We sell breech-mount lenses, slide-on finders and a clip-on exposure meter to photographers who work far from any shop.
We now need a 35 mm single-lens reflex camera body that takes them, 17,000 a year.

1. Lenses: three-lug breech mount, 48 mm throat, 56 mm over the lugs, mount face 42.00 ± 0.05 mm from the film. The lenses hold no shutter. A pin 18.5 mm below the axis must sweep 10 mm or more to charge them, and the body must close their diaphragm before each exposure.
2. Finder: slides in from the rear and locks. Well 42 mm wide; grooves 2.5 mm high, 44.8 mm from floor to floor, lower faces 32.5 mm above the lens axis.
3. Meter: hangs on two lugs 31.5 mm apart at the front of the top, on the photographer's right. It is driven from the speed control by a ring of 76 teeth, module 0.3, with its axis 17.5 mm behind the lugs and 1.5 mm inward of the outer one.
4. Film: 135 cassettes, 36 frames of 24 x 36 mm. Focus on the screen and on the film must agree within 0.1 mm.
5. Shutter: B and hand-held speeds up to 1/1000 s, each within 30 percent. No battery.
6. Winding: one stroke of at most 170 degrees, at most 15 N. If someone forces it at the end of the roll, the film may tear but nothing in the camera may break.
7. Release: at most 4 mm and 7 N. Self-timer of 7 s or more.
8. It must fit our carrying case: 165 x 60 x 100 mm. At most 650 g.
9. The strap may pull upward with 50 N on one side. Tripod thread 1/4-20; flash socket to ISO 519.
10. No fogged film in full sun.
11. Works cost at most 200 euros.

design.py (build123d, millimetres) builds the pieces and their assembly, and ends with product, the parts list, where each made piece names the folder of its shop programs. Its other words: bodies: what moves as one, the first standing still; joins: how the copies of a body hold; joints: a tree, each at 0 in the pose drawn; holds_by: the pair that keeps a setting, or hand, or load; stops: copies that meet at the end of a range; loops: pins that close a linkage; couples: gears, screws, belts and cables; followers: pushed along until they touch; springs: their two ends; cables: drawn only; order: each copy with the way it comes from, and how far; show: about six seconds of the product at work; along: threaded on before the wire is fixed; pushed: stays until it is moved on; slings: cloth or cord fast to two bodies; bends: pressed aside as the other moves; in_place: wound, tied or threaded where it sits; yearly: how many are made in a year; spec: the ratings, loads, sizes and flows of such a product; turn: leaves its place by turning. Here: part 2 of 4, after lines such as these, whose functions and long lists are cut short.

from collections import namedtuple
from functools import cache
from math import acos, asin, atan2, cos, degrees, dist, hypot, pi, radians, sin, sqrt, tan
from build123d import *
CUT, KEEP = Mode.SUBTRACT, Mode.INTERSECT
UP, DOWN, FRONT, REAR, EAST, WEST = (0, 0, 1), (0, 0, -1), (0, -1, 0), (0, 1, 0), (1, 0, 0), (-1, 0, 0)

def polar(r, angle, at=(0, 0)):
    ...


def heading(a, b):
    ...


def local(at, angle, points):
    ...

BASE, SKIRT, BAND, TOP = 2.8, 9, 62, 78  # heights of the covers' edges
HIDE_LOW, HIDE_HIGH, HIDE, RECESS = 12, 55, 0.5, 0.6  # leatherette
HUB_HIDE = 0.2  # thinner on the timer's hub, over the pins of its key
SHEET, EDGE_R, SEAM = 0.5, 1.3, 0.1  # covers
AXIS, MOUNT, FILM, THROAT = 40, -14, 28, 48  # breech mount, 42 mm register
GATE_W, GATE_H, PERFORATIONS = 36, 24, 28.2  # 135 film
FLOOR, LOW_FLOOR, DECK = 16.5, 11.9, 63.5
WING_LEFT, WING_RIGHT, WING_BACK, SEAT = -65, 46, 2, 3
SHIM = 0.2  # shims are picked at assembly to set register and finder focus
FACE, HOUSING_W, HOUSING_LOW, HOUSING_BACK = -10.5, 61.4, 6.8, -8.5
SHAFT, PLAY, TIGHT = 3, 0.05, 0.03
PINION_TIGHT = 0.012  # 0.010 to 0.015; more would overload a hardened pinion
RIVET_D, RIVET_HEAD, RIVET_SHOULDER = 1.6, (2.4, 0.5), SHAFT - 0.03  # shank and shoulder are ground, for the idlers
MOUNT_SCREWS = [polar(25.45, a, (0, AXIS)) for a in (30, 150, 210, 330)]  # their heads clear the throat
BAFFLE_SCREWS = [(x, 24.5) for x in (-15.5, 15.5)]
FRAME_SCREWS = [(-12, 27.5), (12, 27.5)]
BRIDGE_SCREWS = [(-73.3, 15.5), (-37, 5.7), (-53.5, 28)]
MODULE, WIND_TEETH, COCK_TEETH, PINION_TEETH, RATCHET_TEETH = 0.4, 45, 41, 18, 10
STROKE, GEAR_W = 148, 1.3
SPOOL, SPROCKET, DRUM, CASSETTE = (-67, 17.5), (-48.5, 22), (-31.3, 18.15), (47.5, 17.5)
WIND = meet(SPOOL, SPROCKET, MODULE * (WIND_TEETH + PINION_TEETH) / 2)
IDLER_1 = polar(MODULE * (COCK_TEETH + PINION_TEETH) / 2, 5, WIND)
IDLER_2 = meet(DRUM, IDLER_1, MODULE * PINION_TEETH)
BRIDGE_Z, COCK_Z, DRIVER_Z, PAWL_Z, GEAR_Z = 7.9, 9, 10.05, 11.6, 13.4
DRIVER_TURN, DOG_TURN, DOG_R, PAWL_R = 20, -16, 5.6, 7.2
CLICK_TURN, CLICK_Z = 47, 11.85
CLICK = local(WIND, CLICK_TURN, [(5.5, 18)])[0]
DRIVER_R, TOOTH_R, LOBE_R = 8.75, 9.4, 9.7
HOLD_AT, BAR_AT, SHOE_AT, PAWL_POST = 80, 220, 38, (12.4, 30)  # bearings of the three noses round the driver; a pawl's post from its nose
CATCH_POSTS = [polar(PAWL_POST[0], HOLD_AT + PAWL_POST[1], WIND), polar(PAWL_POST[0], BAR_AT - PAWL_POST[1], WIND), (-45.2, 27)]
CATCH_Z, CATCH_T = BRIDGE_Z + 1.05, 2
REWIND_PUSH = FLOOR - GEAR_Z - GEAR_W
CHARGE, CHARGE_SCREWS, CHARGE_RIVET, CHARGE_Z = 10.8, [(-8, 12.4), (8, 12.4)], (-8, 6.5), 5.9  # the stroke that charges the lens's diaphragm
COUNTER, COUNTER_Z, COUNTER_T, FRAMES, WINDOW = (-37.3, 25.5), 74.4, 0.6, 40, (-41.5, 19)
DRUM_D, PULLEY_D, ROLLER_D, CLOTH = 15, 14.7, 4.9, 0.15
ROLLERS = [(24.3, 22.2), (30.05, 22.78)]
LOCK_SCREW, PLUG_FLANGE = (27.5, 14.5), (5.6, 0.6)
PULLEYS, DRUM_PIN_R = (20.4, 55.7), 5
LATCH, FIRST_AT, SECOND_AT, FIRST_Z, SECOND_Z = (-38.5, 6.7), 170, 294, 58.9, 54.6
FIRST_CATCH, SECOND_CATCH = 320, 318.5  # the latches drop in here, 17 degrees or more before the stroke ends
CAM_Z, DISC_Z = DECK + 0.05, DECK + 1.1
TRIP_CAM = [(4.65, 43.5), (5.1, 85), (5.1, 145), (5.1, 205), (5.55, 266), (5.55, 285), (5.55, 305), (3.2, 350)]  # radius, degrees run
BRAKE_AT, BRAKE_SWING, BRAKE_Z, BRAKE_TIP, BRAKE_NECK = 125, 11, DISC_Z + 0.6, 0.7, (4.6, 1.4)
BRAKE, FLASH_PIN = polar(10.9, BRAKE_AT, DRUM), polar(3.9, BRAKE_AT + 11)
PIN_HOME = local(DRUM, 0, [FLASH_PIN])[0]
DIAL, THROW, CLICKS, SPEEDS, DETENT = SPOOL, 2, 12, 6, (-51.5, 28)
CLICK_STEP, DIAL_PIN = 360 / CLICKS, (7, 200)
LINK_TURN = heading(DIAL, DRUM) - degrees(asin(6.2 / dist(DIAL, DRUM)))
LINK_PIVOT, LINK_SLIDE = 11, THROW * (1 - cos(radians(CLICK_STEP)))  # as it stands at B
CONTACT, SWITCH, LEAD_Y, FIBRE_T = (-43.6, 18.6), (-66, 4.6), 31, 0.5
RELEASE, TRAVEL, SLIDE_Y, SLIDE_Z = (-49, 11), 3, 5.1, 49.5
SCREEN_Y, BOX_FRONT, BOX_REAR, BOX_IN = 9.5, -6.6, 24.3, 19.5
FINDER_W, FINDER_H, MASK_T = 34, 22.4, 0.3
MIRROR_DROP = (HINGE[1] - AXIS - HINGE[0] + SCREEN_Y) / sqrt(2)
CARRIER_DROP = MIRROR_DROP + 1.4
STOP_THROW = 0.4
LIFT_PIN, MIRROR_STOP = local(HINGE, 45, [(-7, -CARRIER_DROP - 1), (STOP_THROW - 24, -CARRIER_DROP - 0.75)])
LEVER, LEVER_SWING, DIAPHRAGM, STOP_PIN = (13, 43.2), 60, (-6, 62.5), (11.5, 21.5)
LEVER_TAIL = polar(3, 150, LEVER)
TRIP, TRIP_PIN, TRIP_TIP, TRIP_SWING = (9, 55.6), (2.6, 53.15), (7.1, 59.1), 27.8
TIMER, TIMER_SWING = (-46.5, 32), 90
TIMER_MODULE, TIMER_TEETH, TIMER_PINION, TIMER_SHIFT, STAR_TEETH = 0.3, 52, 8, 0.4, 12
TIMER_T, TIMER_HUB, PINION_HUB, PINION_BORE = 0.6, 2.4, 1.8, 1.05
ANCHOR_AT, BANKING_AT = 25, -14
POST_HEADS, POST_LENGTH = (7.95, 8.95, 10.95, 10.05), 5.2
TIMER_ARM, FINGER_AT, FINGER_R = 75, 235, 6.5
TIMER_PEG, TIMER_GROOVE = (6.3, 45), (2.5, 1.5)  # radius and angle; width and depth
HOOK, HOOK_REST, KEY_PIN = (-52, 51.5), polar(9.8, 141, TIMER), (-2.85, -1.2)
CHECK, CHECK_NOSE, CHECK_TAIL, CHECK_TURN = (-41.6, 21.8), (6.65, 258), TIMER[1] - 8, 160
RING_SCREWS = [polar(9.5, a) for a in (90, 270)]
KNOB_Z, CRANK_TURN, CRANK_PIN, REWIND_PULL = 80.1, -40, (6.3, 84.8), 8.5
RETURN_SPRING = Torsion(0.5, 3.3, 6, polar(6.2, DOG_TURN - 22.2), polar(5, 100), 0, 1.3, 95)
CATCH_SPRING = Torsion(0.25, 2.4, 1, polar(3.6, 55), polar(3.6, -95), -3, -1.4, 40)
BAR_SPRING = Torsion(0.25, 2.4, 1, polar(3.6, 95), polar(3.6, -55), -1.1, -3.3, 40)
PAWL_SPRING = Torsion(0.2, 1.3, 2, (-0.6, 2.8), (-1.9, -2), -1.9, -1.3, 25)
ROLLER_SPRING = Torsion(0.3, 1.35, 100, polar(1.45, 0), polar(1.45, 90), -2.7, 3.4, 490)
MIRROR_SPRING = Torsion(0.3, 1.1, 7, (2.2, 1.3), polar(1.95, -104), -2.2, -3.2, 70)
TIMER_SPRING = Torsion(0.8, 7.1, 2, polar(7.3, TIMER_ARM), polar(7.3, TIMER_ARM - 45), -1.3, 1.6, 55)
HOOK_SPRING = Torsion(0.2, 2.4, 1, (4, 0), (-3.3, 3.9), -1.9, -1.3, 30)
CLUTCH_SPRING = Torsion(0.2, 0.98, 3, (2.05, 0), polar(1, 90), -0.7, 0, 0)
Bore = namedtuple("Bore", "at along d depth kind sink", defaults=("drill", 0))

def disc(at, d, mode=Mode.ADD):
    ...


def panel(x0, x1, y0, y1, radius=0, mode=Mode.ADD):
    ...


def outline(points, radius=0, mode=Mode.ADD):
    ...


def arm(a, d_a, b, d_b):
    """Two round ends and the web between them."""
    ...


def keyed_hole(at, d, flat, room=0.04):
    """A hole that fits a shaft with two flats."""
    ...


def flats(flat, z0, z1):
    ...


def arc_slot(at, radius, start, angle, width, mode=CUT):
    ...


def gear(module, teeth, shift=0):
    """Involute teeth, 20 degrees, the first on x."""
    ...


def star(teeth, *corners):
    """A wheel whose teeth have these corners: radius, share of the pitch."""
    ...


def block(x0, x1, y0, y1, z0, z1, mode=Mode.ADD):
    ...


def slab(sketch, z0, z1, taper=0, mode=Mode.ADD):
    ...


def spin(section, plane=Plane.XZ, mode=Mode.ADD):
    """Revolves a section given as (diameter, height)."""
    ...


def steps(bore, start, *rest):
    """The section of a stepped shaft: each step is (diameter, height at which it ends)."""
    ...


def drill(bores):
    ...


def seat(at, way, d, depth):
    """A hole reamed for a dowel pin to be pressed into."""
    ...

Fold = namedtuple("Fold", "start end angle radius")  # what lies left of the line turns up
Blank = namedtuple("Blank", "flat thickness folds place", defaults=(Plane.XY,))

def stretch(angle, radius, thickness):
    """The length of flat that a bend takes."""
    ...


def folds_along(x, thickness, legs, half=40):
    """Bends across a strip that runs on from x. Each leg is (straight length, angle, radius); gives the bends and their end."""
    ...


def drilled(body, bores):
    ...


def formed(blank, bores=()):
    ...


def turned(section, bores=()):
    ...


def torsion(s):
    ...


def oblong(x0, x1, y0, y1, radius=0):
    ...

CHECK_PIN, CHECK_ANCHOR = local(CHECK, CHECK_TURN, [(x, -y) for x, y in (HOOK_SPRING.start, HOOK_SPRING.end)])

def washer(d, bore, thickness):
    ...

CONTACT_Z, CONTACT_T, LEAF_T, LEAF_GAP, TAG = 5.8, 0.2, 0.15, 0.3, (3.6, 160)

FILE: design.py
def flash_contact_blank():
    """The pin of the latch disc lifts its lip 0.25 as the gate stands open, and stops short of it in winding."""
    length = dist(PIN_HOME, CONTACT)
    with BuildSketch() as flat:
        panel(-0.7, length, -1.1, 1.1)
        disc((length, 0), 4)
        disc((length, 0), 2.1, CUT)
    return Blank(flat.sketch, CONTACT_T, [Fold((0.8, -2), (0.8, 2), -40, 0.5)], Plane(PIN_HOME, x_dir=Vector(CONTACT) - Vector(PIN_HOME), z_dir=UP))


def make_flash_contact():
    return formed(flash_contact_blank())

def make_release_contact():
    """Two of these lie in series with the flash contact, and meet only while the button is 2 or more down."""
    with BuildPart() as leaf:
        with BuildSketch():
            panel(0, dist(SWITCH, RELEASE) - 2.9, -1.2, 1.2, 0.3)
            arm((0, 0), 2, polar(*TAG), 1.6)
            Circle(2.2)
            Circle(1.05, mode=CUT)
        extrude(amount=LEAF_T)
    return leaf.part


def make_housing_shim():
    """."""
    return washer(5, 2.2, SHIM)


# Mount and throat

MOUNT_H = FACE + HIDE - MOUNT
MOUNT_GAPS = [(126, 68), (235, 70), (346, 68)]  # start and width of the gaps between the lugs
MOUNT_NECK, MOUNT_LUG, NOTCH_W, NOTCH_DEPTH = 53.4, 2.8, 2.5, 2
MOUNT_BORES = [Bore((x, z - AXIS, 0), UP, 1.6, 2.3, "tap") for x, z in MOUNT_SCREWS] + [Bore((*polar(25.2, -15), MOUNT_H), DOWN, 1, 0.6)]


def make_mount_ring():
    h = MOUNT_H
    with BuildPart() as ring:
        spin([(THROAT, 0), (MOUNT_NECK, 0), (MOUNT_NECK, MOUNT_LUG), (56, MOUNT_LUG), (56, h - 0.3), (52.4, h - 0.3), (52.4, h), (THROAT + 0.5, h),
              (THROAT, h - 0.25)])
        with BuildSketch(Plane.XY.offset(2.5)):
            for start, width in MOUNT_GAPS:
                outline([(0, 0), *(polar(40, start + width * k / 2) for k in range(3))])
            Circle(MOUNT_NECK / 2, mode=CUT)
        extrude(amount=2, mode=CUT)
        block(-NOTCH_W / 2, NOTCH_W / 2, 20, 30, h - NOTCH_DEPTH, h, CUT)
        drill(MOUNT_BORES)
    return ring.part


def make_baffle():
    with BuildPart() as baffle:
        with BuildSketch():
            panel(-23.5, 23.5, 14, 64.5, 2)
            panel(-20, 20, AXIS - 11.5, AXIS + 11.5, 0.3, CUT)
            disc((0, AXIS), 26.6, CUT)
            outline([(-12, 21.5), (-3.5, 21.5), (-3.5, 23.8), (3, 23.8), (3, 25.6), (-12, 25.6)], 0.3, CUT)
            panel(-8, STOP_PIN[0], 18.2, 20.4, 0.3, CUT)
            panel(STOP_PIN[0] - CHARGE - 1.2, STOP_PIN[0], 19, STOP_PIN[1] + 1.05, 0.3, CUT)
            disc(STOP_PIN, 5.2, CUT)
            panel(DIAPHRAGM[0] - 2.4, DIAPHRAGM[0] + 2.4, DIAPHRAGM[1] - 2.4, 66, 1, CUT)
            for at in BAFFLE_SCREWS:
                disc(at, 1.7, CUT)
        extrude(amount=SHEET)
    return baffle.part


def make_stop_pin():
    """It sweeps the lens's charging lever along as the trigger is pulled."""
    return turned([(0, 0), (1.8 + TIGHT, 0), (1.8 + TIGHT, 2), (3.4, 2), (3.4, 4.15), (2.6, 4.55), (0, 4.55)])


CHARGE_BORES = [Bore((STOP_PIN[0], BOX_FRONT - 1.05, STOP_PIN[1]), REAR, 1.8, 1.2, "ream")]


def charging_slide_blank():
    """It reaches from under the chassis to the back of the baffle."""
    (x, z), y, bend, (_, row) = STOP_PIN, WING_BACK + 0.15, stretch(90, 0.8, 1), CHARGE_SCREWS[0]
    up, end = 15.5, y - BOX_FRONT - 2.55  # where the arm leaves the plate, and its straight length
    pin = up + 2 * bend + end + z - up - 2.6
    foot = CHARGE_Z + 1.8
    rivet = (CHARGE_RIVET[0], foot - bend - CHARGE_RIVET[1] + y + 0.8)
    with BuildSketch() as flat:
        panel(CHARGE_SCREWS[0][0] - 3.2, CHARGE_SCREWS[1][0] + CHARGE + 3.2, row - 3, row + 3, 1)
        panel(x - 2, x + 2, row, pin)
        disc((x, pin), 4)
        panel(rivet[0] - 2.2, rivet[0] + 2.2, rivet[1], row)
        disc(rivet, 4.4)
        disc(rivet, RIVET_D, CUT)
        for screw_x, _ in CHARGE_SCREWS:
            with Locations((screw_x + CHARGE / 2, row)):
                SlotOverall(CHARGE + SHAFT + 0.1, SHAFT, mode=CUT)
    folds = [Fold((x - 3, v), (x + 3, v), angle, 0.8) for v, angle in ((up + bend / 2, 90), (up + 1.5 * bend + end, -90))]
    folds += [Fold((rivet[0] + 3, foot - bend / 2), (rivet[0] - 3, foot - bend / 2), -90, 0.8)]
    return Blank(flat.sketch, 1, folds, Plane.XZ.offset(-y))


def make_charging_slide():
    return formed(charging_slide_blank(), CHARGE_BORES)


def make_charging_link():
    """The dog is its crank, and its knee passes the wind shaft."""
    dog = polar(DOG_R, DOG_TURN, WIND)
    knee = (dog[0] + 1.5, dog[1] - 3.9)
    with BuildPart() as link:
        with BuildSketch():
            arm(dog, 4, knee, 2.4)
            arm(knee, 2.4, CHARGE_RIVET, 2.4)
            disc(CHARGE_RIVET, 5.2)
            disc(dog, 2.1, CUT)
            disc(CHARGE_RIVET, RIVET_SHOULDER + 0.1, CUT)
        extrude(amount=0.8)
    return link.part


FORK_Z = SLIDE_Z + 5


def diaphragm_lever_blank():
    bend = stretch(90, 0.8, 1)
    x = -10.3 + bend
    with BuildSketch() as flat:
        outline([(-6, 60), (-6, 65), (-24, 61.5), (-28.2, 57.5), (-28.2, 51.5), (-27.5, 50), (-27.5, 27), (-20.5, 19), (-10.6, 19), (-10.6, 23.8),
                 (x + 1.1, 23.8),
                 (x + 1.1, 21.8), (x + 3.6, 22.8), (x + 3.6, 25.3), (-12.9, 25.3), (-12.9, 22), (-19.2, 22), (-24.5, 28), (-24.5, 49), (-21, 52), (-21, 57.5)])
        disc(DIAPHRAGM, 5.6)
        disc(DIAPHRAGM, SHAFT, CUT)
        panel(-30, -23.4, FORK_Z - 0.7, FORK_Z + 0.7, mode=CUT)
    return Blank(flat.sketch, 1, [Fold((x - bend / 2, 27), (x - bend / 2, 23), 90, 0.8)])


def make_diaphragm_lever():
    return formed(diaphragm_lever_blank())


CARRIER_BORES = [Bore((-18.9, 0, 0), EAST, 1.55, 0.6, "ream"), Bore((18.9, 0, 0), WEST, 1.55, 0.6, "ream"),
                 Bore((18.9, *polar(hypot(*MIRROR_SPRING.end), 135 - heading((0, 0), MIRROR_SPRING.end))), WEST, 0.4, 0.6)]


def mirror_carrier_blank():
    """Drawn raised, with the hinge on x; its rear lip then shuts the screen off from the film."""
    t, radius = 0.4, 0.32
    bend, root, heel = stretch(90, radius, t), 18.9 - t - radius, -1.4 - t - radius
    high = lambda z: bend + z + CARRIER_DROP - t - radius  # where a height lies in the flat, from the start of its bend
    up = lambda z: root + high(z)
    clip = up(0.05 - MIRROR_DROP - radius) + bend / 2
    with BuildSketch() as flat:
        panel(0, root + bend, -29.3, heel - 0.5)
        panel(0, root - 0.5, -5, heel + high(1))
        outline([(root, -29.3), (clip - bend, -29.3), (clip - bend, -21.7), (up(-1.6), -21.7), (up(-1.6), -6), (up(1), -1), (up(-1), 1),
                 (root + bend, -1), (root, -1)])
        disc((up(0), 0), 3)
        panel(root + bend, clip + 3, -25.3, -22.7)
        disc((clip + 3, -24), 3)
        mirror(about=Plane.YZ)
    folds = [Fold((way * x, way * y0), (way * x, way * y1), 90, radius) for way, x, y0, y1 in
             ((1, root + bend / 2, 0, -30), (-1, root + bend / 2, 30, 0), (1, clip, -22.4, -26), (-1, clip, 26, 22.4))]
    folds += [Fold((0.3 - root, heel + bend / 2), (root - 0.3, heel + bend / 2), 90, radius)]
    return Blank(flat.sketch, t, folds, Plane.XY.offset(-CARRIER_DROP))


def make_mirror_carrier():
    return formed(mirror_carrier_blank(), CARRIER_BORES)


MIRROR_LEVER_BORES = [seat((*LIFT_PIN, 1), DOWN, 2, 1.5), Bore((*LEVER, 1), DOWN, SHAFT - PLAY, 1.5, "ream")]


def make_mirror_lever():
    """It has the mirror level at two thirds of the release's travel, and holds it up at its dead centre for the rest."""
    with BuildPart() as lever:
        with BuildSketch():
            arm(LEVER, 4.6, LIFT_PIN, 4)
            disc(LEVER_TAIL, 2)
        extrude(amount=1)
        drill(MIRROR_LEVER_BORES)
    return lever.part


TRIP_LEVER_BORES = [seat((*TRIP_PIN, 1), DOWN, 1.5, 1.5), Bore((*TRIP, 1), DOWN, SHAFT - PLAY, 1.5, "ream")]


def make_trip_lever():
    """The mirror carrier lifts its pin, and its tip frees the first latch as the mirror comes level."""
    with BuildPart() as lever:
        with BuildSketch():
            arm(TRIP, 4.6, TRIP_PIN, 3.2)
            arm(TRIP, 2.4, TRIP_TIP, 1.7)
        extrude(amount=1)
        drill(TRIP_LEVER_BORES)
    return lever.part

STOP_PLUG, STOP_FLATS, STOP_NOSE = 2.5 + 0.02, (0.8, 1.9, 2.9), -2.4


def make_mirror_stop():
    """An eccentric that is turned by its flats to set the mirror to 45 degrees."""
    with BuildPart() as stop:
        spin(steps(0, 0, (STOP_PLUG, STOP_FLATS[2])))
        with BuildSketch():
            disc((-STOP_THROW, 0), 1.5)
        extrude(amount=STOP_NOSE)
        flats(*STOP_FLATS)
    return stop.part

def make_shutter_mask():
    """It closes the rear of the mirror box, and the curtains lap its window."""
    with BuildPart() as mask:
        with BuildSketch():
            panel(-20.5, 20.5, -14.4, 19.7, 0.5)
            Rectangle(GATE_W + 1, GATE_H + 0.8, mode=CUT)
        extrude(amount=MASK_T)
    return mask.part


def make_screen_shim():
    """."""
    with BuildPart() as shim:
        with BuildSketch():
            Rectangle(38.2, 25.2)
            Rectangle(FINDER_W + 0.4, FINDER_H + 0.4, mode=CUT)
        extrude(amount=SHIM)
    return shim.part


def make_mirror_pad():
    with BuildPart() as pad:
        block(-12, 12, 0, 3.2, 0, 1.5)
    return pad.part


def make_screen_frame():
    """."""
    with BuildPart() as frame:
        with BuildSketch():
            panel(-20.5, 20.5, BOX_FRONT + 0.5, 30.5, 1)
            panel(-GATE_W / 2, GATE_W / 2, SCREEN_Y - GATE_H / 2, SCREEN_Y + GATE_H / 2, 1, CUT)
            for at in FRAME_SCREWS:
                disc(at, 2.2, CUT)
        extrude(amount=SHEET)
    return frame.part


# Controls on top

FLUTE_D, FLUTE_R, DIAL_D, DIAL_TOP, TICK, TICK_DEPTH = 6, 14.3, 23.5, 86.2, (8.2, 10.2), 0.1
FLUTE_Z, DIAL_BORE, METER_GEAR, METER_BORE, METER_H = 82.4, (5, 85.4), (0.3, 76), 20, 2.4
DIAL_BORES = [Bore((*polar(11.8, -90), 84.2), REAR, 2, 10, "tap"), seat((*polar(*DIAL_PIN), TOP + 0.3), UP, 1.5, 2.9)]


def make_speed_dial():
    with BuildPart() as dial:
        spin([(0, TOP + 0.3), (METER_BORE + 2 * TIGHT, TOP + 0.3), (METER_BORE + 2 * TIGHT, FLUTE_Z), (DIAL_D, FLUTE_Z), (DIAL_D, DIAL_TOP - 0.4),
              (DIAL_D - 0.8, DIAL_TOP), (0, DIAL_TOP)])
        spin(steps(0, TOP, DIAL_BORE), mode=CUT)
        with BuildSketch(Plane.XY.offset(FLUTE_Z)):
            with PolarLocations(FLUTE_R, CLICKS, 180 / CLICKS):
                Circle(FLUTE_D / 2)
        extrude(amount=5, mode=CUT)
        with BuildSketch(Plane.XY.offset(DIAL_TOP)):
            with PolarLocations(sum(TICK) / 2, SPEEDS, 0, -SPEEDS * CLICK_STEP):
                Rectangle(TICK[1] - TICK[0], 2 * TICK_DEPTH)
        extrude(amount=-TICK_DEPTH, mode=CUT)
        drill(DIAL_BORES)
    return dial.part


def make_meter_ring():
    with BuildPart() as ring:
        with BuildSketch():
            gear(*METER_GEAR)
            Circle(METER_BORE / 2, mode=CUT)
        extrude(amount=METER_H)
    return ring.part


CAM_FLANGE, CLICK_R, CLICK_D, ECCENTRIC = (DECK + 1.2, DECK + 2.4), 9, 3, 9.9


def make_speed_cam():
    """Its eccentric moves the speed link."""
    with BuildPart() as cam:
        spin([(SHAFT, CAM_FLANGE[0]), (16, CAM_FLANGE[0]), (16, CAM_FLANGE[1]), (6.5, CAM_FLANGE[1]), (6.5, TOP - SHEET - 0.1),
              (5 - PLAY, TOP - SHEET - 0.1), (5 - PLAY, 85.3), (0, 85.3), (0, 72.5), (SHAFT, 71.6)])
        with BuildSketch(Plane.XY.offset(DECK)):
            disc((-THROW, 0), ECCENTRIC)
            Circle(SHAFT / 2, mode=CUT)
        extrude(amount=CAM_FLANGE[0] - DECK)
        with BuildSketch(Plane.XY.offset(DECK)):
            with PolarLocations(CLICK_R, CLICKS):
                Circle(CLICK_D / 2)
        extrude(amount=3, mode=CUT)
    return cam.part


def make_detent_spring():
    """Two lie on one another; the nose is drawn 0.2 into the speed cam's notch."""
    nose = polar(CLICK_R - CLICK_D / 2 + 1 - 0.2, 90 + LINK_TURN, DIAL)
    with BuildPart() as spring:
        with BuildSketch():
            arm(DETENT, 0.7, polar(1.5, 90, nose), 0.5)
            arm(nose, 2, polar(1.3, 90, nose), 1.2)
            disc(DETENT, 4.6)
            disc(DETENT, 2.2, CUT)
        extrude(amount=0.4)
    return spring.part


def make_speed_link():
    """The thicker its wedge between trip cam and second latch, the narrower the slit; at B it is too thin to trip."""
    with BuildPart() as link:
        with BuildSketch():
            outline([(2, -3), (11.5, -2.9), (14.5, -1.2), (20, -0.8), (26, -2.7), (30.6, -2.7), (35.1, -0.31), (36.8, -0.31), (36.8, 0.84), (19, 0.84),
                     (12, 3), (2, 3)])
            with Locations((-THROW, 0)):
                SlotOverall(18.6, 13.2, 90)
                SlotOverall(15.4, ECCENTRIC + 0.1, 90, mode=CUT)
            with Locations((LINK_PIVOT - THROW, 0)):
                SlotOverall(2 * THROW + 3.3, 3.1, mode=CUT)
        extrude(amount=1)
    return link.part


def make_release_collar():
    return turned([(7.1, TOP - 1.1), (9.45, TOP - 1.1), (9.45, TOP), (14.5, TOP), (14.5, 81.6), (14.1, 81.6), (14.1, 82), (14.5, 82), (14.5, 83.9),
                   (13.9, 84.2), (12.8, 84.2), (7.1, 82.8)])


BUTTON_SHOULDER = 72.1


def make_release_button():
    """The socket for a cable release is a plain blind hole."""
    return turned([(0, 54.6), (1.6, 54.6), (1.6, 56.6), (1.1, 56.6), (1.1, 57.5), (2.5 - PLAY, 57.5), (2.5 - PLAY, DECK + TRAVEL), (3.1, DECK + TRAVEL),
                   (3.1, BUTTON_SHOULDER), (7, BUTTON_SHOULDER), (7, 76.2), (8.5, 76.2), (8.5, TOP - 1.1), (7, TOP - 1.1), (7, 85.9), (6.2, 86.3),
                   (3, 86.3), (3, 82.5), (0, 81.6)])


def make_counter_bezel():
    return turned([(4, TOP - 1), (5.45, TOP - 1), (5.45, TOP), (6.8, TOP), (6.8, 80), (6.4, 80.2), (5.2, 80.2), (5.2, 78.6), (4, 78.6)])


COUNTER_TICK, COUNTER_SEAT = (7, 8.5), COUNTER_Z + COUNTER_T + 0.5


def make_counter_dial():
    """One tooth a frame; the thumb sets it to zero by its rim, behind."""
    with BuildPart() as dial:
        with BuildSketch():
            star(FRAMES, (9.8, -0.5), (10.6, -0.08), (10.6, 0.08))
            Circle(SHAFT / 2, mode=CUT)
        extrude(amount=COUNTER_T)
        with BuildSketch(Plane.XY.offset(COUNTER_T)):
            with PolarLocations(sum(COUNTER_TICK) / 2, FRAMES):
                Rectangle(COUNTER_TICK[1] - COUNTER_TICK[0], 2 * TICK_DEPTH)
        extrude(amount=-TICK_DEPTH, mode=CUT)
    return dial.part


COUNTER_BOSS_BORES = [Bore((0, 0, 0), UP, 2, 2.5, "ream")]


def make_counter_boss():
    """."""
    return drilled(washer(7.5, 0, TOP - SHEET - COUNTER_SEAT), COUNTER_BOSS_BORES)


RING_BORES = [Bore((*at, KNOB_Z - SHEET), DOWN, 1.8, 2, sink=3.2) for at in RING_SCREWS]


def make_reminder_ring():
    return turned([(6, TOP), (27, TOP), (27, 80.3), (26.6, 80.5), (24.6, 80.5), (24.6, KNOB_Z - SHEET), (6, KNOB_Z - SHEET)], RING_BORES)


def make_reminder_disc():
    return washer(24.4, 6.4, SHEET)


def make_felt_ring():
    """Squeezed to 1.5, it keeps light out, and the rewind shaft where it is put."""
    return washer(12, 5.6, 1.9)


KNOB_TOP, KNOB_THREAD, CRANK_W, CRANK_T, CRANK_R = 88, 5.3, 4, 0.7, 0.8
KNOB_HALF = CRANK_W / 2 + 0.15
KNOB_SLOT, KNOB_NOTCHES = KNOB_TOP - 0.6, [(3.9, 82.3), (-6, 83)]
KNOB_BORES = [seat((CRANK_PIN[0], -6.5, CRANK_PIN[1]), REAR, 1.5, 13)]


def make_rewind_knob():
    with BuildPart() as knob:
        spin([(0, KNOB_Z), (17.4, KNOB_Z), (17.4, KNOB_TOP - 1.7), (13.4, KNOB_TOP), (0, KNOB_TOP)])
        block(-9, 9, -KNOB_HALF, KNOB_HALF, KNOB_SLOT, 90, CUT)
        for x, z in KNOB_NOTCHES:
            slab(oblong(x, 4 * x, -KNOB_HALF, KNOB_HALF, 1), z, 90, mode=CUT)
        drill([Bore((0, 0, KNOB_Z), UP, 3, KNOB_THREAD, "tap"), *KNOB_BORES])
    return knob.part


CRANK_BEND, CRANK_RISE = -2, 38
CRANK_BORES = [Bore((x, 0, z), (-sin(radians(CRANK_RISE)), 0, -cos(radians(CRANK_RISE))), 1.6, 1)
               for x, z in local((CRANK_BEND, KNOB_SLOT + CRANK_T + CRANK_R), -CRANK_RISE, [(-1.5, -CRANK_R)])]


def rewind_crank_blank():
    """A wave washer presses its eye against the knob, and its raised end is the grip when it is folded out."""
    t, drop = CRANK_T, KNOB_SLOT - CRANK_R - CRANK_PIN[1]
    tip, end = folds_along(0, t, [(CRANK_BEND, CRANK_RISE, CRANK_R), (-3, -98, CRANK_R)])
    knuckle, start = folds_along(0, t, [(CRANK_PIN[0] - drop, -45, CRANK_R), (drop * sqrt(2), -280, CRANK_R)])
    with BuildSketch() as flat:
        panel(end - 4.3, start + 0.1, -CRANK_W / 2, CRANK_W / 2)
    return Blank(flat.sketch, t, tip + knuckle, Plane.XY.offset(KNOB_SLOT))


def make_rewind_crank():
    return formed(rewind_crank_blank(), CRANK_BORES)


FORK = (2.6, 53.6, 59.5)  # takes the rib of the 135 cassette's core
REWIND_THREAD = (KNOB_Z + 1.2, KNOB_Z + 4.5)


def make_rewind_shaft():
    """."""
    with BuildPart() as shaft:
        spin(steps(0, FORK[1], (8 - PLAY, TOP - 2 - REWIND_PULL), (6 - PLAY, KNOB_Z), (2.3, REWIND_THREAD[0]), (3, REWIND_THREAD[1])))
        block(-5, 5, -FORK[0] / 2, FORK[0] / 2, FORK[1], FORK[2], CUT)
    return shaft.part


# Self-timer

HUB_D, HUB_BACK, HUB_FACE, HUB_STEP, HUB_BOSS, HUB_RECESS = 18.5, -0.55, 4.3, 1.35, 9.2, 8.2
HUB_HALF, HUB_INDEX, HUB_FLATS = KEY_PIN[1] + 1.5, (2.5, 0.5), (1.5, -6.2, -5.2)
HUB_BORES = [Bore((way * HUB_BOSS / 2, KEY_PIN[1], -KEY_PIN[0]), (-way, 0, 0), 1.25, 1.7) for way in (1, -1)]


def make_timer_hub():
    with BuildPart() as hub:
        spin([(0, -6.8), (TIMER_HUB + TIGHT, -6.8), (TIMER_HUB + TIGHT, -6.2), (4 - PLAY, -6.2), (4 - PLAY, HUB_BACK), (17.5, HUB_BACK), (17.5, 0.5),
              (HUB_D, 0.5), (HUB_D, HUB_FACE - 0.3),
              (HUB_D - 0.6, HUB_FACE), (HUB_RECESS, HUB_FACE), (HUB_RECESS, HUB_FACE - HUB_HIDE), (0, HUB_FACE - HUB_HIDE)])
        with BuildSketch(Plane.XY.offset(HUB_STEP)):
            panel(-10, 10, -10, HUB_HALF)
            Circle(HUB_BOSS / 2 + 1)
            Circle(HUB_BOSS / 2, mode=CUT)
        extrude(amount=4, mode=CUT)
        block(-HUB_INDEX[0] / 2, HUB_INDEX[0] / 2, 5, 10, HUB_FACE - HUB_INDEX[1], 5, CUT)
        flats(*HUB_FLATS)
        with BuildSketch(Plane.XY.offset(HUB_BACK)):
            arc_slot((0, 0), *TIMER_PEG, TIMER_SWING, TIMER_GROOVE[0], Mode.ADD)
        extrude(amount=TIMER_GROOVE[1], mode=CUT)
        drill(HUB_BORES)
    return hub.part


KEY_BORES = [seat((way * 9.3, KEY_PIN[1], 0), (-way, 0, 0), 1.2, 4.2) for way in (1, -1)]


def key_casting():
    with BuildPart() as key:
        spin([(11.2, -1.45), (HUB_D - 0.6, -1.45), (HUB_D, -1.15), (HUB_D, 1.15), (HUB_D - 0.6, 1.45), (11.2, 1.45)])
        with BuildSketch(Plane.YZ):
            arm((KEY_PIN[1], 0), 2.9, (-12, 0), 2.9)
        extrude(amount=10, both=True, mode=KEEP)
    return key.part


def make_timer_key():
    return drilled(key_casting(), KEY_BORES)


def make_timer_finger():
    """The spring drives its arm, and its finger pulls the timer hook down.

    When it is wound, the check holds its tooth, and its rim stops hook and button short of the shot."""
    tooth = CHECK_NOSE[1] + TIMER_SWING - 4
    with BuildPart() as finger:
        with BuildSketch():
            Circle(5.3)
            outline([(0, 0), *(polar(9, FINGER_AT - a) for a in (64, 32, 0))], mode=KEEP)
            Circle(3.3)
            arm((0, 0), 4, TIMER_SPRING.start, 2.9)
            outline(local((0, 0), FINGER_AT, [(0, 0), (0, -2.5), (FINGER_R - 0.2, -1.2), (FINGER_R, 0)]))
            outline([(0, 0), polar(3, tooth - 50), polar(7.2, tooth - 10), polar(7.2, tooth - 1.3), polar(3, tooth + 20)])
            keyed_hole((0, 0), 4, HUB_FLATS[0])
            disc(TIMER_SPRING.start, 1.3, CUT)
        extrude(amount=0.8)
    return finger.part


CHECK_BORES = [Bore((*CHECK_PIN, 0.8), DOWN, 0.5, 1)]


def make_timer_check():
    """It holds the wound timer until the toe of the hook pushes its tail down."""
    (x, z), nose = CHECK, polar(*CHECK_NOSE, TIMER)
    with BuildPart() as check:
        with BuildSketch():
            outline([nose, (nose[0] - 0.8, CHECK_TAIL), (x - 12.7, CHECK_TAIL), (x - 12.7, CHECK_TAIL - 1.3), (x, z - 2), (x, z + 1.8)])
            disc(CHECK, 5)
            disc(CHECK, SHAFT, CUT)
        extrude(amount=0.8)
        drill(CHECK_BORES)
    return check.part


HOOK_BORES = [Bore((HOOK[0] + HOOK_SPRING.end[0], HOOK[1] - HOOK_SPRING.end[1], 0.8), DOWN, 0.5, 1)]


def make_timer_hook():
    """It hangs on the release slide and swings aside as the timer is wound; 2.85 down, its ramp throws it off the finger."""
    (x, z), toe = TIMER, CHECK_TAIL
    edge, ramp, tip = HOOK_REST[0] - 1.03, HOOK_REST[1] + 2.83, x - FINGER_R + 0.9
    with BuildPart() as hook:
        with BuildSketch():
            outline([(HOOK[0], HOOK[1] + 2), (edge - 2, 49), (edge - 2, toe + 0.8), (x - 6, toe + 0.8), (x - 5.3, toe), (x - 4.5, toe), (x - 4.5, toe + 1.6),
                     (edge, z - 3.5), (tip, z - 0.5), (tip, z), (edge, z), (edge, ramp), polar(2.6, 60, (edge, ramp)), (x - 5, ramp + 2.2), (x - 3.2, ramp),
                     (x - 3.2, z + 6.4), (x - 1.7, z + 6.4), (x - 1.7, ramp + 1), (HOOK[0] + 2, HOOK[1])])
            disc(HOOK, 5.6)
            disc(HOOK, RIVET_SHOULDER + 0.1, CUT)
        extrude(amount=0.8)
        drill(HOOK_BORES)
    return hook.part


def make_hook_spring():
    return torsion(HOOK_SPRING)


def make_timer_wheel(bore=PINION_HUB):
    """."""
    with BuildPart() as wheel:
        with BuildSketch():
            gear(TIMER_MODULE, TIMER_TEETH, -TIMER_SHIFT)
            Circle(bore / 2, mode=CUT)
        extrude(amount=TIMER_T)
    return wheel.part


def sector_blank():
    """Cut back so that it passes the timer hook as the front housing goes on."""
    with BuildSketch() as blank:
        Circle(TIMER_MODULE * (TIMER_TEETH / 2 + 1 - TIMER_SHIFT))
        outline([(-3, -2), *(polar(12, a) for a in (-52, -10, 30, 72)), (-3, 2)], mode=KEEP)
    return blank.sketch


def make_timer_sector():
    with BuildPart() as sector:
        add(make_timer_wheel(TIMER_HUB))
        slab(sector_blank(), 0, TIMER_T, mode=KEEP)
    return sector.part


PINION_RELIEF = Bore((0, 0, -TIMER_T), UP, 1.1, 2 * TIMER_T, "ream")  # pressing the wheel on closes the hub by 0.035


def make_timer_pinion(hub=TIMER_T, bores=(PINION_RELIEF,)):
    """."""
    with BuildPart() as pinion:
        with BuildSketch():
            gear(TIMER_MODULE, TIMER_PINION, TIMER_SHIFT)
        extrude(amount=2 * TIMER_T)
        spin(steps(0, -hub, (PINION_HUB + TIGHT, 0)))
        spin(steps(0, -2, (PINION_BORE, 2)), mode=CUT)
        drill(bores)
    return pinion.part


def make_star_pinion():
    """The star wheel runs free on its hub."""
    return make_timer_pinion(1.6, bores=())


def make_clutch_spring():
    """It grips the star pinion's hub as the timer runs down, and slips as it is wound."""
    return torsion(CLUTCH_SPRING)


STAR_BORES = [Bore((0, 0, TIMER_T), DOWN, PINION_HUB + 0.1, 1, "ream"), Bore((*polar(CLUTCH_SPRING.start[0], -ANCHOR_AT), TIMER_T), DOWN, 0.5, 1)]


def make_star_wheel():
    """."""
    with BuildPart() as wheel:
        with BuildSketch():
            star(STAR_TEETH, (2.7, -0.5), (3.5, 0))
        extrude(amount=TIMER_T)
        drill(STAR_BORES)
    return wheel.part


def make_anchor():
    half = [polar(3.32, 37.5), polar(4.6, 46), (6.6, 3.6), (8, 2)]
    weight = [(-12, -2), (-12, 4), (7.5, 4), (7.5, -10), (3.2, -10), (3.2, -6), (0, -6), (0, 2.5), (-9.5, 2.5), (-9.5, -2)]
    with BuildPart() as anchor:
        with BuildSketch():
            outline([polar(4.3, 31), *half, *((x, -y) for x, y in half[::-1]), polar(4.3, -31), (3.9, 0)])
            outline(local((5.5, 0), -ANCHOR_AT, weight), 0.5)
            outline(local((5.5, 0), BANKING_AT - ANCHOR_AT, [(3.7, -1.9), (9, -1.9), (9, 1.9), (3.7, 1.9)]), 0.5, CUT)
            disc((5.5, 0), 1.1, CUT)
        extrude(amount=1)
    return anchor.part


TIMER_POST = steps(0, -0.35, (1.6, 0), (1.015, POST_LENGTH))


def make_timer_post():
    """."""
    return turned(TIMER_POST)


def make_timer_spring():
    return torsion(TIMER_SPRING)


# Winding

TRIGGER_Z, TRIGGER_T, TRIGGER_SINK, TRIGGER_FLAT, TRIGGER_THREAD = 0.6, 2, (6.5, 0.4), 1.77, 4  # it swings clear of a tripod's platform
DRIVER_T, RATCHET_FLAT, COCK_BORE = 1.5, 1.9, 6
WIND_D, FLAT_ROOM, WIND_CLIP = 5, 0.06, FLOOR - 0.7  # the flats in trigger and driver are broached


def make_trigger(stock=0):
    """Only its tip shows."""
    with BuildPart() as trigger:
        with BuildSketch():
            outline([(WIND[0], WIND[1] - 4.5), (-28, 6), (-28, -6.5), (-17.5, -6.5), (-17.5, 9), (-23, 14.5), (WIND[0], WIND[1] + 4.5)], 1.5)
            disc(WIND, 14)
            keyed_hole(WIND, WIND_D, TRIGGER_FLAT - stock, FLAT_ROOM)
        extrude(amount=TRIGGER_T)
        with BuildSketch():
            disc(WIND, TRIGGER_SINK[0])
        extrude(amount=TRIGGER_SINK[1], mode=CUT)
    return trigger.part


def make_wind_shaft():
    """An E-clip keeps the wind gear on it, which shuts in driver, ratchet, pawl and pawl spring."""
    with BuildPart() as shaft:
        spin(steps(0, 1.05, (WIND_D - PLAY, BRIDGE_Z + 1.05), (COCK_BORE - PLAY, DRIVER_Z), (WIND_D - PLAY, DRIVER_Z + DRIVER_T), (SHAFT - PLAY, WIND_CLIP),
                   (2.3, WIND_CLIP + 0.65), (SHAFT - PLAY, 18.1)))
        flats(TRIGGER_FLAT, DRIVER_Z, DRIVER_Z + DRIVER_T)
        flats(TRIGGER_FLAT, 0, TRIGGER_Z + TRIGGER_T)
        drill([Bore((0, 0, 1.05), UP, 2, TRIGGER_THREAD, "tap")])
    return shaft.part


DOG, PAWL = polar(DOG_R, DOG_TURN), polar(PAWL_R, DRIVER_TURN)
DRIVER_BORES = [seat((*at, DRIVER_T), DOWN, 2, 1.8) for at in (DOG, PAWL)]
DRIVER_BORES += [Bore((*local(PAWL, DRIVER_TURN, [PAWL_SPRING.start])[0], DRIVER_T), DOWN, 0.4, 1.8)]


def make_driver(stock=0):
    """It carries the pawl that moves the film and the dog that cocks the shutter.

    Its saw teeth keep a half stroke, its last tooth bars a second one, and its first knocks the rewind catch out."""
    root = DRIVER_R - 0.3
    teeth = [[(root, a - 15), (TOOTH_R, a - 1.5), (TOOTH_R, a), (root, a)] for a in range(HOLD_AT + 12, HOLD_AT + 127, 19)]
    teeth += [[(root, BAR_AT + 3), (TOOTH_R, BAR_AT + 3), (TOOTH_R, BAR_AT + 10), (root, BAR_AT + 26)],
              [(root, SHOE_AT + 1), (TOOTH_R, SHOE_AT + 10), (TOOTH_R, SHOE_AT + 14), (root, SHOE_AT + 23)]]
    with BuildPart() as driver:
        with BuildSketch():
            Circle(DRIVER_R)
            disc(PAWL, 4)
            for tooth in teeth:
                outline([polar(*corner) for corner in tooth])
            keyed_hole((0, 0), WIND_D, TRIGGER_FLAT - stock, FLAT_ROOM)
        extrude(amount=DRIVER_T)
        drill(DRIVER_BORES)
    return driver.part

CATCH_BORES = [Bore((*CATCH_SPRING.end, CATCH_T), DOWN, 0.5, 2.2), Bore((0, 0, CATCH_T), DOWN, SHAFT, 2.2)]
BAR_LIFT, CATCH_TURN = 8.5, -5

def make_wind_pawl():
    """One keeps the trigger from going back until the shutter is cocked, the other from going again until it has run."""
    x, y = polar(*PAWL_POST)
    with BuildPart() as pawl:
        with BuildSketch():
            outline([(u - x, v - y) for u, v in ((DRIVER_R, 0), (10.6, 0), (12.8, 5.6), (9, 4.3), (9.45, 1.55))])
            Circle(2.5)
        extrude(amount=CATCH_T)
        drill(CATCH_BORES)
    return pawl.part


def make_rewind_catch():
    """It drops into the neck of the sprocket shaft as that is pushed in, until the next stroke lifts its shoe."""
    (x, y), edge = CATCH_POSTS[2], SPROCKET[0] + (SHAFT - PLAY) / 2
    shoe = [polar(r, SHOE_AT + a, WIND) for r, a in ((10.3, 9), (9.3, 0), (10.3, -9))]
    with BuildPart() as catch:
        with BuildSketch():
            outline(local((0, 0), -CATCH_TURN, [(u - x, v - y) for u, v in ((edge, y - 1), (edge, SPROCKET[1] - 1.9), *shoe, (x + 0.6, y - 8),
                                                                            (x + 2, y - 1))]))
            Circle(2.5)
        extrude(amount=CATCH_T)
        drill(CATCH_BORES)
    return catch.part


def make_catch_spring():
    return torsion(CATCH_SPRING)


def make_bar_spring():
    return torsion(BAR_SPRING)


PAWL_TIP = -45
PAWL_BORES = [Bore((PAWL_R, 0, 0.8), DOWN, 2.1, 1, "ream"), Bore((PAWL_R + PAWL_SPRING.end[0], PAWL_SPRING.end[1], 0.8), DOWN, 0.4, 1)]


def make_pawl():
    """."""
    with BuildPart() as pawl:
        with BuildSketch():
            outline([polar(4.15, PAWL_TIP), polar(5.5, PAWL_TIP), (8, -1.6), (5.9, -0.6)])
            disc((PAWL_R, 0), 4)
        extrude(amount=0.8)
        drill(PAWL_BORES)
    return pawl.part


def make_ratchet():
    """."""
    with BuildPart() as ratchet:
        with BuildSketch():
            star(RATCHET_TEETH, (5, 0), (4.1, 0))
            keyed_hole((0, 0), 5.1, RATCHET_FLAT + 0.02)
        extrude(amount=1)
    return ratchet.part


def make_click_spring():
    """It keeps the ratchet from following the pawl back; its tip is drawn 0.2 into the tooth's ramp."""
    with BuildPart() as click:
        with BuildSketch():
            outline(local(WIND, CLICK_TURN, [(3.9, 0), (4.45, 0), (5.85, 18), (5.15, 18)]))
            disc(CLICK, 4.6)
            disc(CLICK, 2.2, CUT)
        extrude(amount=0.5)
    return click.part


def make_wind_gear():
    """The ratchet is keyed on its hub, and lies on the driver."""
    with BuildPart() as wheel:
        with BuildSketch(Plane.XY.offset(GEAR_Z)):
            gear(MODULE, WIND_TEETH)
        extrude(amount=GEAR_W)
        spin(steps(0, PAWL_Z, (5, WIND_CLIP - 0.1)))
        flats(RATCHET_FLAT, PAWL_Z, PAWL_Z + 1)
        spin(steps(0, 0, (SHAFT, 20)), mode=CUT)
    return wheel.part


COCK_BORES = [Bore((0, 0, 0.8), DOWN, COCK_BORE, 1.5, "ream")]
LOBE = [(7, -12), *((LOBE_R, a) for a in range(-4, 23, 5)), (7, 30)]


def make_cocking_gear():
    """The dog pushes the end of its slot, and goes back alone. Its lobe lifts one wind pawl when it is cocked, the other when it has run."""
    with BuildPart() as wheel:
        with BuildSketch():
            gear(MODULE, COCK_TEETH)
            outline([polar(r, BAR_AT - DOG_TURN + a) for r, a in LOBE])
            Circle(COCK_BORE / 2, mode=CUT)
            arc_slot((0, 0), DOG_R, 1.1, STROKE + 4, 2.2)
        extrude(amount=0.8)
    return wheel.part


def make_pinion(width=1):
    """."""
    with BuildPart() as pinion:
        with BuildSketch():
            gear(MODULE, PINION_TEETH)
            Circle(SHAFT / 2, mode=CUT)
        extrude(amount=width)
    return pinion.part


def make_film_pinion():
    """It bears the pull that tears the film."""
    return make_pinion(GEAR_W)


BRIDGE_BORES = [Bore((*WIND, 1), DOWN, WIND_D, 1.5, "ream"), *[Bore((*at, 1), DOWN, RIVET_D, 1.5, "ream") for at in (IDLER_1, IDLER_2)],
                *[Bore((*at, 1), DOWN, RIVET_D, 1.5) for at in CATCH_POSTS], Bore((*local(WIND, 0, [RETURN_SPRING.end])[0], 1), DOWN, 0.8, 1.5)]
CATCH_SPRINGS = [(CATCH_SPRING, HOLD_AT), (BAR_SPRING, BAR_AT - BAR_LIFT), (CATCH_SPRING, CATCH_TURN)]
BRIDGE_BORES += [Bore((*local(post, turn, [s.start if s is CATCH_SPRING else s.end])[0], 1), DOWN, 0.5, 1.5)
                 for post, (s, turn) in zip(CATCH_POSTS, CATCH_SPRINGS)]


def make_bridge():
    """The dog goes down through its slot to the return spring."""
    with BuildPart() as bridge:
        with BuildSketch():
            outline([(-70, 3.4), (-33.5, 3.4), (-35.5, 20), (-41, 31.5), (-60, 31.5), (-76, 18.5), (-76, 12.8), (-72.9, 11.7)], 1.5)
            arc_slot(WIND, DOG_R, DOG_TURN + 3, -6 - STROKE, 2.2)
            disc(SPROCKET, 3.4, CUT)
            for at in BRIDGE_SCREWS:
                disc(at, 2.2, CUT)
        extrude(amount=1)
        drill(BRIDGE_BORES)
    return bridge.part


def make_return_spring():
    return torsion(RETURN_SPRING)


def make_pawl_spring():
    return torsion(PAWL_SPRING)


SPROCKET_ROWS, SPROCKET_SLOT, SPROCKET_D = (AXIS - PERFORATIONS / 2, AXIS + PERFORATIONS / 2), 55.8, 12
TEETH, TOOTH_W, TOOTH_H, SPROCKET_SLOT_W = 8, 1.1, 1.8, 1.1


def make_sprocket():
    """Eight teeth a row at the 4.75 pitch of 135 film."""
    with BuildPart() as sprocket:
        spin(steps(SHAFT, 18.2, (5, 24.2), (SPROCKET_D, SPROCKET_SLOT), (5, 59)))
        for z in SPROCKET_ROWS:
            with BuildSketch(Plane.XY.offset(z - TOOTH_H / 2)):
                with PolarLocations(SPROCKET_D / 2, TEETH):
                    Rectangle(2, TOOTH_W)
                Circle(6.9, mode=KEEP)
            extrude(amount=TOOTH_H)
        block(-SPROCKET_SLOT_W / 2, SPROCKET_SLOT_W / 2, -3, 3, SPROCKET_SLOT, 60, CUT)
    return sprocket.part


SPROCKET_SHAFT_BORES = [seat((0, -1.6, SPROCKET_SLOT + 0.5), REAR, 1, 3.5)]
BLADE, NECK = (0.6, 0.25, 72.5, 75.4), (2.2, CATCH_Z - REWIND_PUSH - 0.2, CATCH_Z + CATCH_T - REWIND_PUSH + 0.15)


def make_sprocket_shaft():
    """Its foot is the rewind button, and the blade at its top steps the counter."""
    with BuildPart() as shaft:
        spin(grooved(BASE - 2, (GEAR_Z, GEAR_Z + GEAR_W), BLADE[3]))
        spin(steps(NECK[0], NECK[1], (4, NECK[2])), mode=CUT)
        with BuildSketch(Plane.XY.offset(BLADE[2])):
            Circle(2)
            panel(BLADE[0], 2, -BLADE[1], BLADE[1], mode=CUT)
        extrude(amount=4, mode=CUT)
        drill(SPROCKET_SHAFT_BORES)
    return shaft.part


SPOOL_D, SPOOL_CORE, SPOOL_ENDS, FILM_SLIT = 20.4, 12.3, (19.1, 60), (0.8, -3.7)
SPOOL_PIN = 225
SPOOL_BORES = [seat((*polar(SPOOL_CORE / 2, SPOOL_PIN), SPROCKET_ROWS[0]), (*polar(-1, SPOOL_PIN), 0), 1, 3.3)]


def make_spool():
    """The leader goes into its slit, and a perforation over its pin."""
    with BuildPart() as spool:
        spin(steps(SHAFT, SPOOL_ENDS[0], (7, 21), (SPOOL_D, 22.2), (SPOOL_CORE, 57.8), (SPOOL_D, 59), (7, SPOOL_ENDS[1])))
        block(-FILM_SLIT[0] / 2, FILM_SLIT[0] / 2, -SPOOL_D, FILM_SLIT[1], *SPOOL_ENDS, CUT)
        drill(SPOOL_BORES)
    return spool.part


def grooved(start, pinion, *rest):
    """A shaft with a seat for a pinion, and grooves for E-clips at the heights given; the last height is its top."""
    legs = [(SHAFT - PLAY, pinion[0])] * (pinion[0] > start) + [(SHAFT + PINION_TIGHT, pinion[1])]
    for z in rest[:-1]:
        legs += [(SHAFT - PLAY, z), (2.3, z + 0.65)]
    return steps(0, start, *legs, (SHAFT - PLAY, rest[-1]))


SPOOL_CLIPS, DRUM_CLIPS = (SPOOL_ENDS[0] - 0.6, SPOOL_ENDS[1] + 0.5), (FLOOR - 0.7, DISC_Z + 1)
FLAT, DRUM_END, SCREW_FLAT = 1.1, 67, (-1.2, 2.5)


def make_spool_shaft():
    """."""
    return turned(grooved(GEAR_Z, (GEAR_Z, GEAR_Z + GEAR_W), *SPOOL_CLIPS, 70))


# Shutter

def make_drum_shaft():
    """."""
    with BuildPart() as shaft:
        spin(grooved(COCK_Z, (COCK_Z, COCK_Z + 1), *DRUM_CLIPS, DRUM_END))
        flats(FLAT, CAM_Z, 70)
        for z in PULLEYS:  # for the set screws
            block(-2, 2, -2, SCREW_FLAT[0], z + 2 - SCREW_FLAT[1] / 2, z + 2 + SCREW_FLAT[1] / 2, CUT)
    return shaft.part


PULLEY_BORES = [seat((DRUM_PIN_R, 0, 4), DOWN, 1.5, 4.5), Bore((0, -PULLEY_D / 2, 2), REAR, 1.6, 6.7, "tap")]


def make_pulley():
    """It winds a tape of the first curtain."""
    return turned(steps(SHAFT, 0, (15.5, 0.4), (PULLEY_D, 3.6), (15.5, 4)), PULLEY_BORES)


DRUM_PIN = polar(DRUM_PIN_R, 2 * degrees(asin(0.75 / DRUM_PIN_R)))
DRUM_LOW, DRUM_TOP, DRUM_BORE, CAP_Z = PULLEYS[0] + 5.2, PULLEYS[1] - 0.05, 13.5, SECOND_Z - 0.2
DRUM_BORES = [seat((*DRUM_PIN, DRUM_LOW), UP, 1.5, 2.8)]
NOTCH_R, NOTCH_AT, SPIGOT = 6.7, SECOND_AT - SECOND_CATCH, (DRUM_BORE + TIGHT, 1.6)


def make_drum():
    """It winds the second curtain, and runs free on the shaft."""
    low, floor = PULLEYS[0] + 4, DRUM_LOW + 2.5
    outside = steps(SHAFT, low, (6, DRUM_LOW), (15.6, AXIS - CLOTH_HALF), (DRUM_D, AXIS + CLOTH_HALF), (15.6, CAP_Z))[:-1]
    return turned(outside + steps(SHAFT, floor, (DRUM_BORE - 0.5, floor + 1), (DRUM_BORE, CAP_Z))[-2::-1], DRUM_BORES)


def make_drum_cap():
    """Its hardened notch takes the second latch."""
    with BuildPart() as cap:
        spin(steps(12, CAP_Z - SPIGOT[1], (SPIGOT[0], CAP_Z)))
        spin(steps(SHAFT, CAP_Z, (DRUM_D, DRUM_TOP)))
        with BuildSketch(Plane.XY.offset(CAP_Z)):
            outline(local((0, 0), NOTCH_AT, [(NOTCH_R, 0), (NOTCH_R + 3, 0), (NOTCH_R + 3, -6), (NOTCH_R, -6)]))
            disc(local((0, 0), NOTCH_AT, [(NOTCH_R, -0.5)])[0], 1)
        extrude(amount=2, mode=CUT)
    return cap.part


EDGES, WRAP = (20.2, 22.4), ROLLER_D / 2 + 5 * (CLOTH + 0.02) / 2  # where the curtains end when run down
CURTAIN_R, CLOTH_HALF, TAPE, BAR_T = (PULLEY_D / 2, DRUM_D / 2), 14.1, (16.1, 19.1), 0.2


def curtain_line(which):
    """Where a curtain leaves the drum, its way to its roller."""
    span = dist(DRUM, ROLLERS[which])
    way = heading(DRUM, ROLLERS[which]) - degrees(asin((CURTAIN_R[which] - WRAP) / span))
    start = polar(CURTAIN_R[which] + CLOTH, way + 90, DRUM)
    return Plane((*start, AXIS), x_dir=(*polar(1, way), 0), z_dir=(*polar(1, way - 90), 0)), span * cos(radians(heading(DRUM, ROLLERS[which]) - way))


def curtain_blank(which):
    """Cloth and tapes in one: cemented to the drum, and wound three times round the roller."""
    place, span = curtain_line(which)
    lap, start = folds_along(0.01, CLOTH, [(-0.01, 60, CURTAIN_R[which])])
    wraps, end = folds_along(0, CLOTH, [(0.16 if k else span + 0.08, 180, WRAP - k * (CLOTH + 0.02) / 2) for k in range(6)])
    edge, ends = EDGES[which] - DRUM[0], (start - 0.2, end + 0.2)
    with BuildSketch() as flat:
        panel(edge, ends[1 - which], -CLOTH_HALF, CLOTH_HALF)
        panel(edge, edge + (-3.2 if which else 3.2), -TAPE[1], TAPE[1])
        for way in (1, -1):
            panel(edge, ends[which], way * TAPE[0], way * TAPE[1])
    return Blank(flat.sketch, CLOTH, lap + wraps, place)


def make_first_curtain():
    return formed(curtain_blank(0))


def make_second_curtain():
    return formed(curtain_blank(1))


def make_curtain_bar():
    """."""
    with BuildPart() as bar:
        slab(oblong(0, 3, -TAPE[1], TAPE[1], 0.5), 0, BAR_T)
    return bar.part


ROLLER_LOW, ROLLER_TOP, PLUG_TOP, PLUG_AF = 20.5, 59.7, 24, 2.5
ROLLER_BORES = [Bore((*ROLLER_SPRING.end, ROLLER_TOP), DOWN, 0.5, 3)]
PLUG_BORES = [Bore((*ROLLER_SPRING.start, PLUG_TOP), DOWN, 0.5, 2.6)]


def make_roller():
    """."""
    return turned([(4, ROLLER_LOW), (ROLLER_D, ROLLER_LOW), (ROLLER_D, ROLLER_TOP), (2 - PLAY, ROLLER_TOP), (2 - PLAY, DECK - 0.3), (0, DECK - 0.3),
                   (0, 58.2), (4, 57)], ROLLER_BORES)


def make_roller_plug():
    """Turned by its square with a key, until the second curtain runs a little faster than the first."""
    d, low = PLUG_FLANGE[0], FLOOR - PLUG_FLANGE[1]
    with BuildPart() as plug:
        spin(steps(0, low, (d, FLOOR), (5 - PLAY, ROLLER_LOW), (4 - PLAY, PLUG_TOP)))
        block(-PLUG_AF / 2, PLUG_AF / 2, -PLUG_AF / 2, PLUG_AF / 2, low - 2, low)
        drill(PLUG_BORES)
    return plug.part


def make_roller_spring():
    return torsion(ROLLER_SPRING)


def make_lock_plate():
    """A leaf, drawn 0.15 into the plugs' flanges: they turn stiffly under it, and stay as they are set."""
    with BuildPart() as plate:
        with BuildSketch():
            outline([(21.2, 25.2), (21.2, 19), (24.5, 12), (30.5, 12), (33, 19), (33, 25.8)], 0.8)
            for place in ROLLERS:
                disc(place, 3.8, CUT)
            disc(LOCK_SCREW, 2.2, CUT)
        extrude(amount=0.4)
    return plate.part


def make_trip_cam():
    """It rises as the first curtain runs."""
    points = [polar(r, a + LINK_TURN - 90 - FIRST_CATCH) for r, a in TRIP_CAM]
    with BuildPart() as cam:
        with BuildSketch():
            with BuildLine():
                Polyline(*points[-2:], *points[:2])
                ThreePointArc(*points[1:4])
                Line(*points[3:5])
                ThreePointArc(*points[4:7])
            make_face()
            keyed_hole((0, 0), SHAFT, FLAT)
        extrude(amount=1)
    return cam.part


DISC_R, DISC_BORES = 5.4, [seat((*FLASH_PIN, 1), DOWN, 1.5, 1.5)]


def make_latch_disc():
    """."""
    with BuildPart() as wheel:
        with BuildSketch():
            Circle(DISC_R)
            outline(local((0, 0), FIRST_AT - FIRST_CATCH, [(7, 0), (4.8, 0), (4.75, -0.7), (4.4, -1.95), (4.3, -3.4), (7, -3.4)]), mode=CUT)
            keyed_hole((0, 0), SHAFT, FLAT)
        extrude(amount=1)
        drill(DISC_BORES)
    return wheel.part


def make_brake_lever():
    """The latch disc's pin drags it between fibre washers through the last 22 degrees of the run, and puts it back at the end of winding."""
    x, half = BRAKE_NECK
    side = [(0, 2.6), (x - 0.6, half), (x + 0.6, half), (6.4, BRAKE_TIP), (7.75, BRAKE_TIP)]
    with BuildPart() as lever:
        with BuildSketch():
            outline(side + [(u, -v) for u, v in side[::-1]], 0.2)
            Circle(4)
            Circle(SHAFT / 2, mode=CUT)
        extrude(amount=1)
    return lever.part
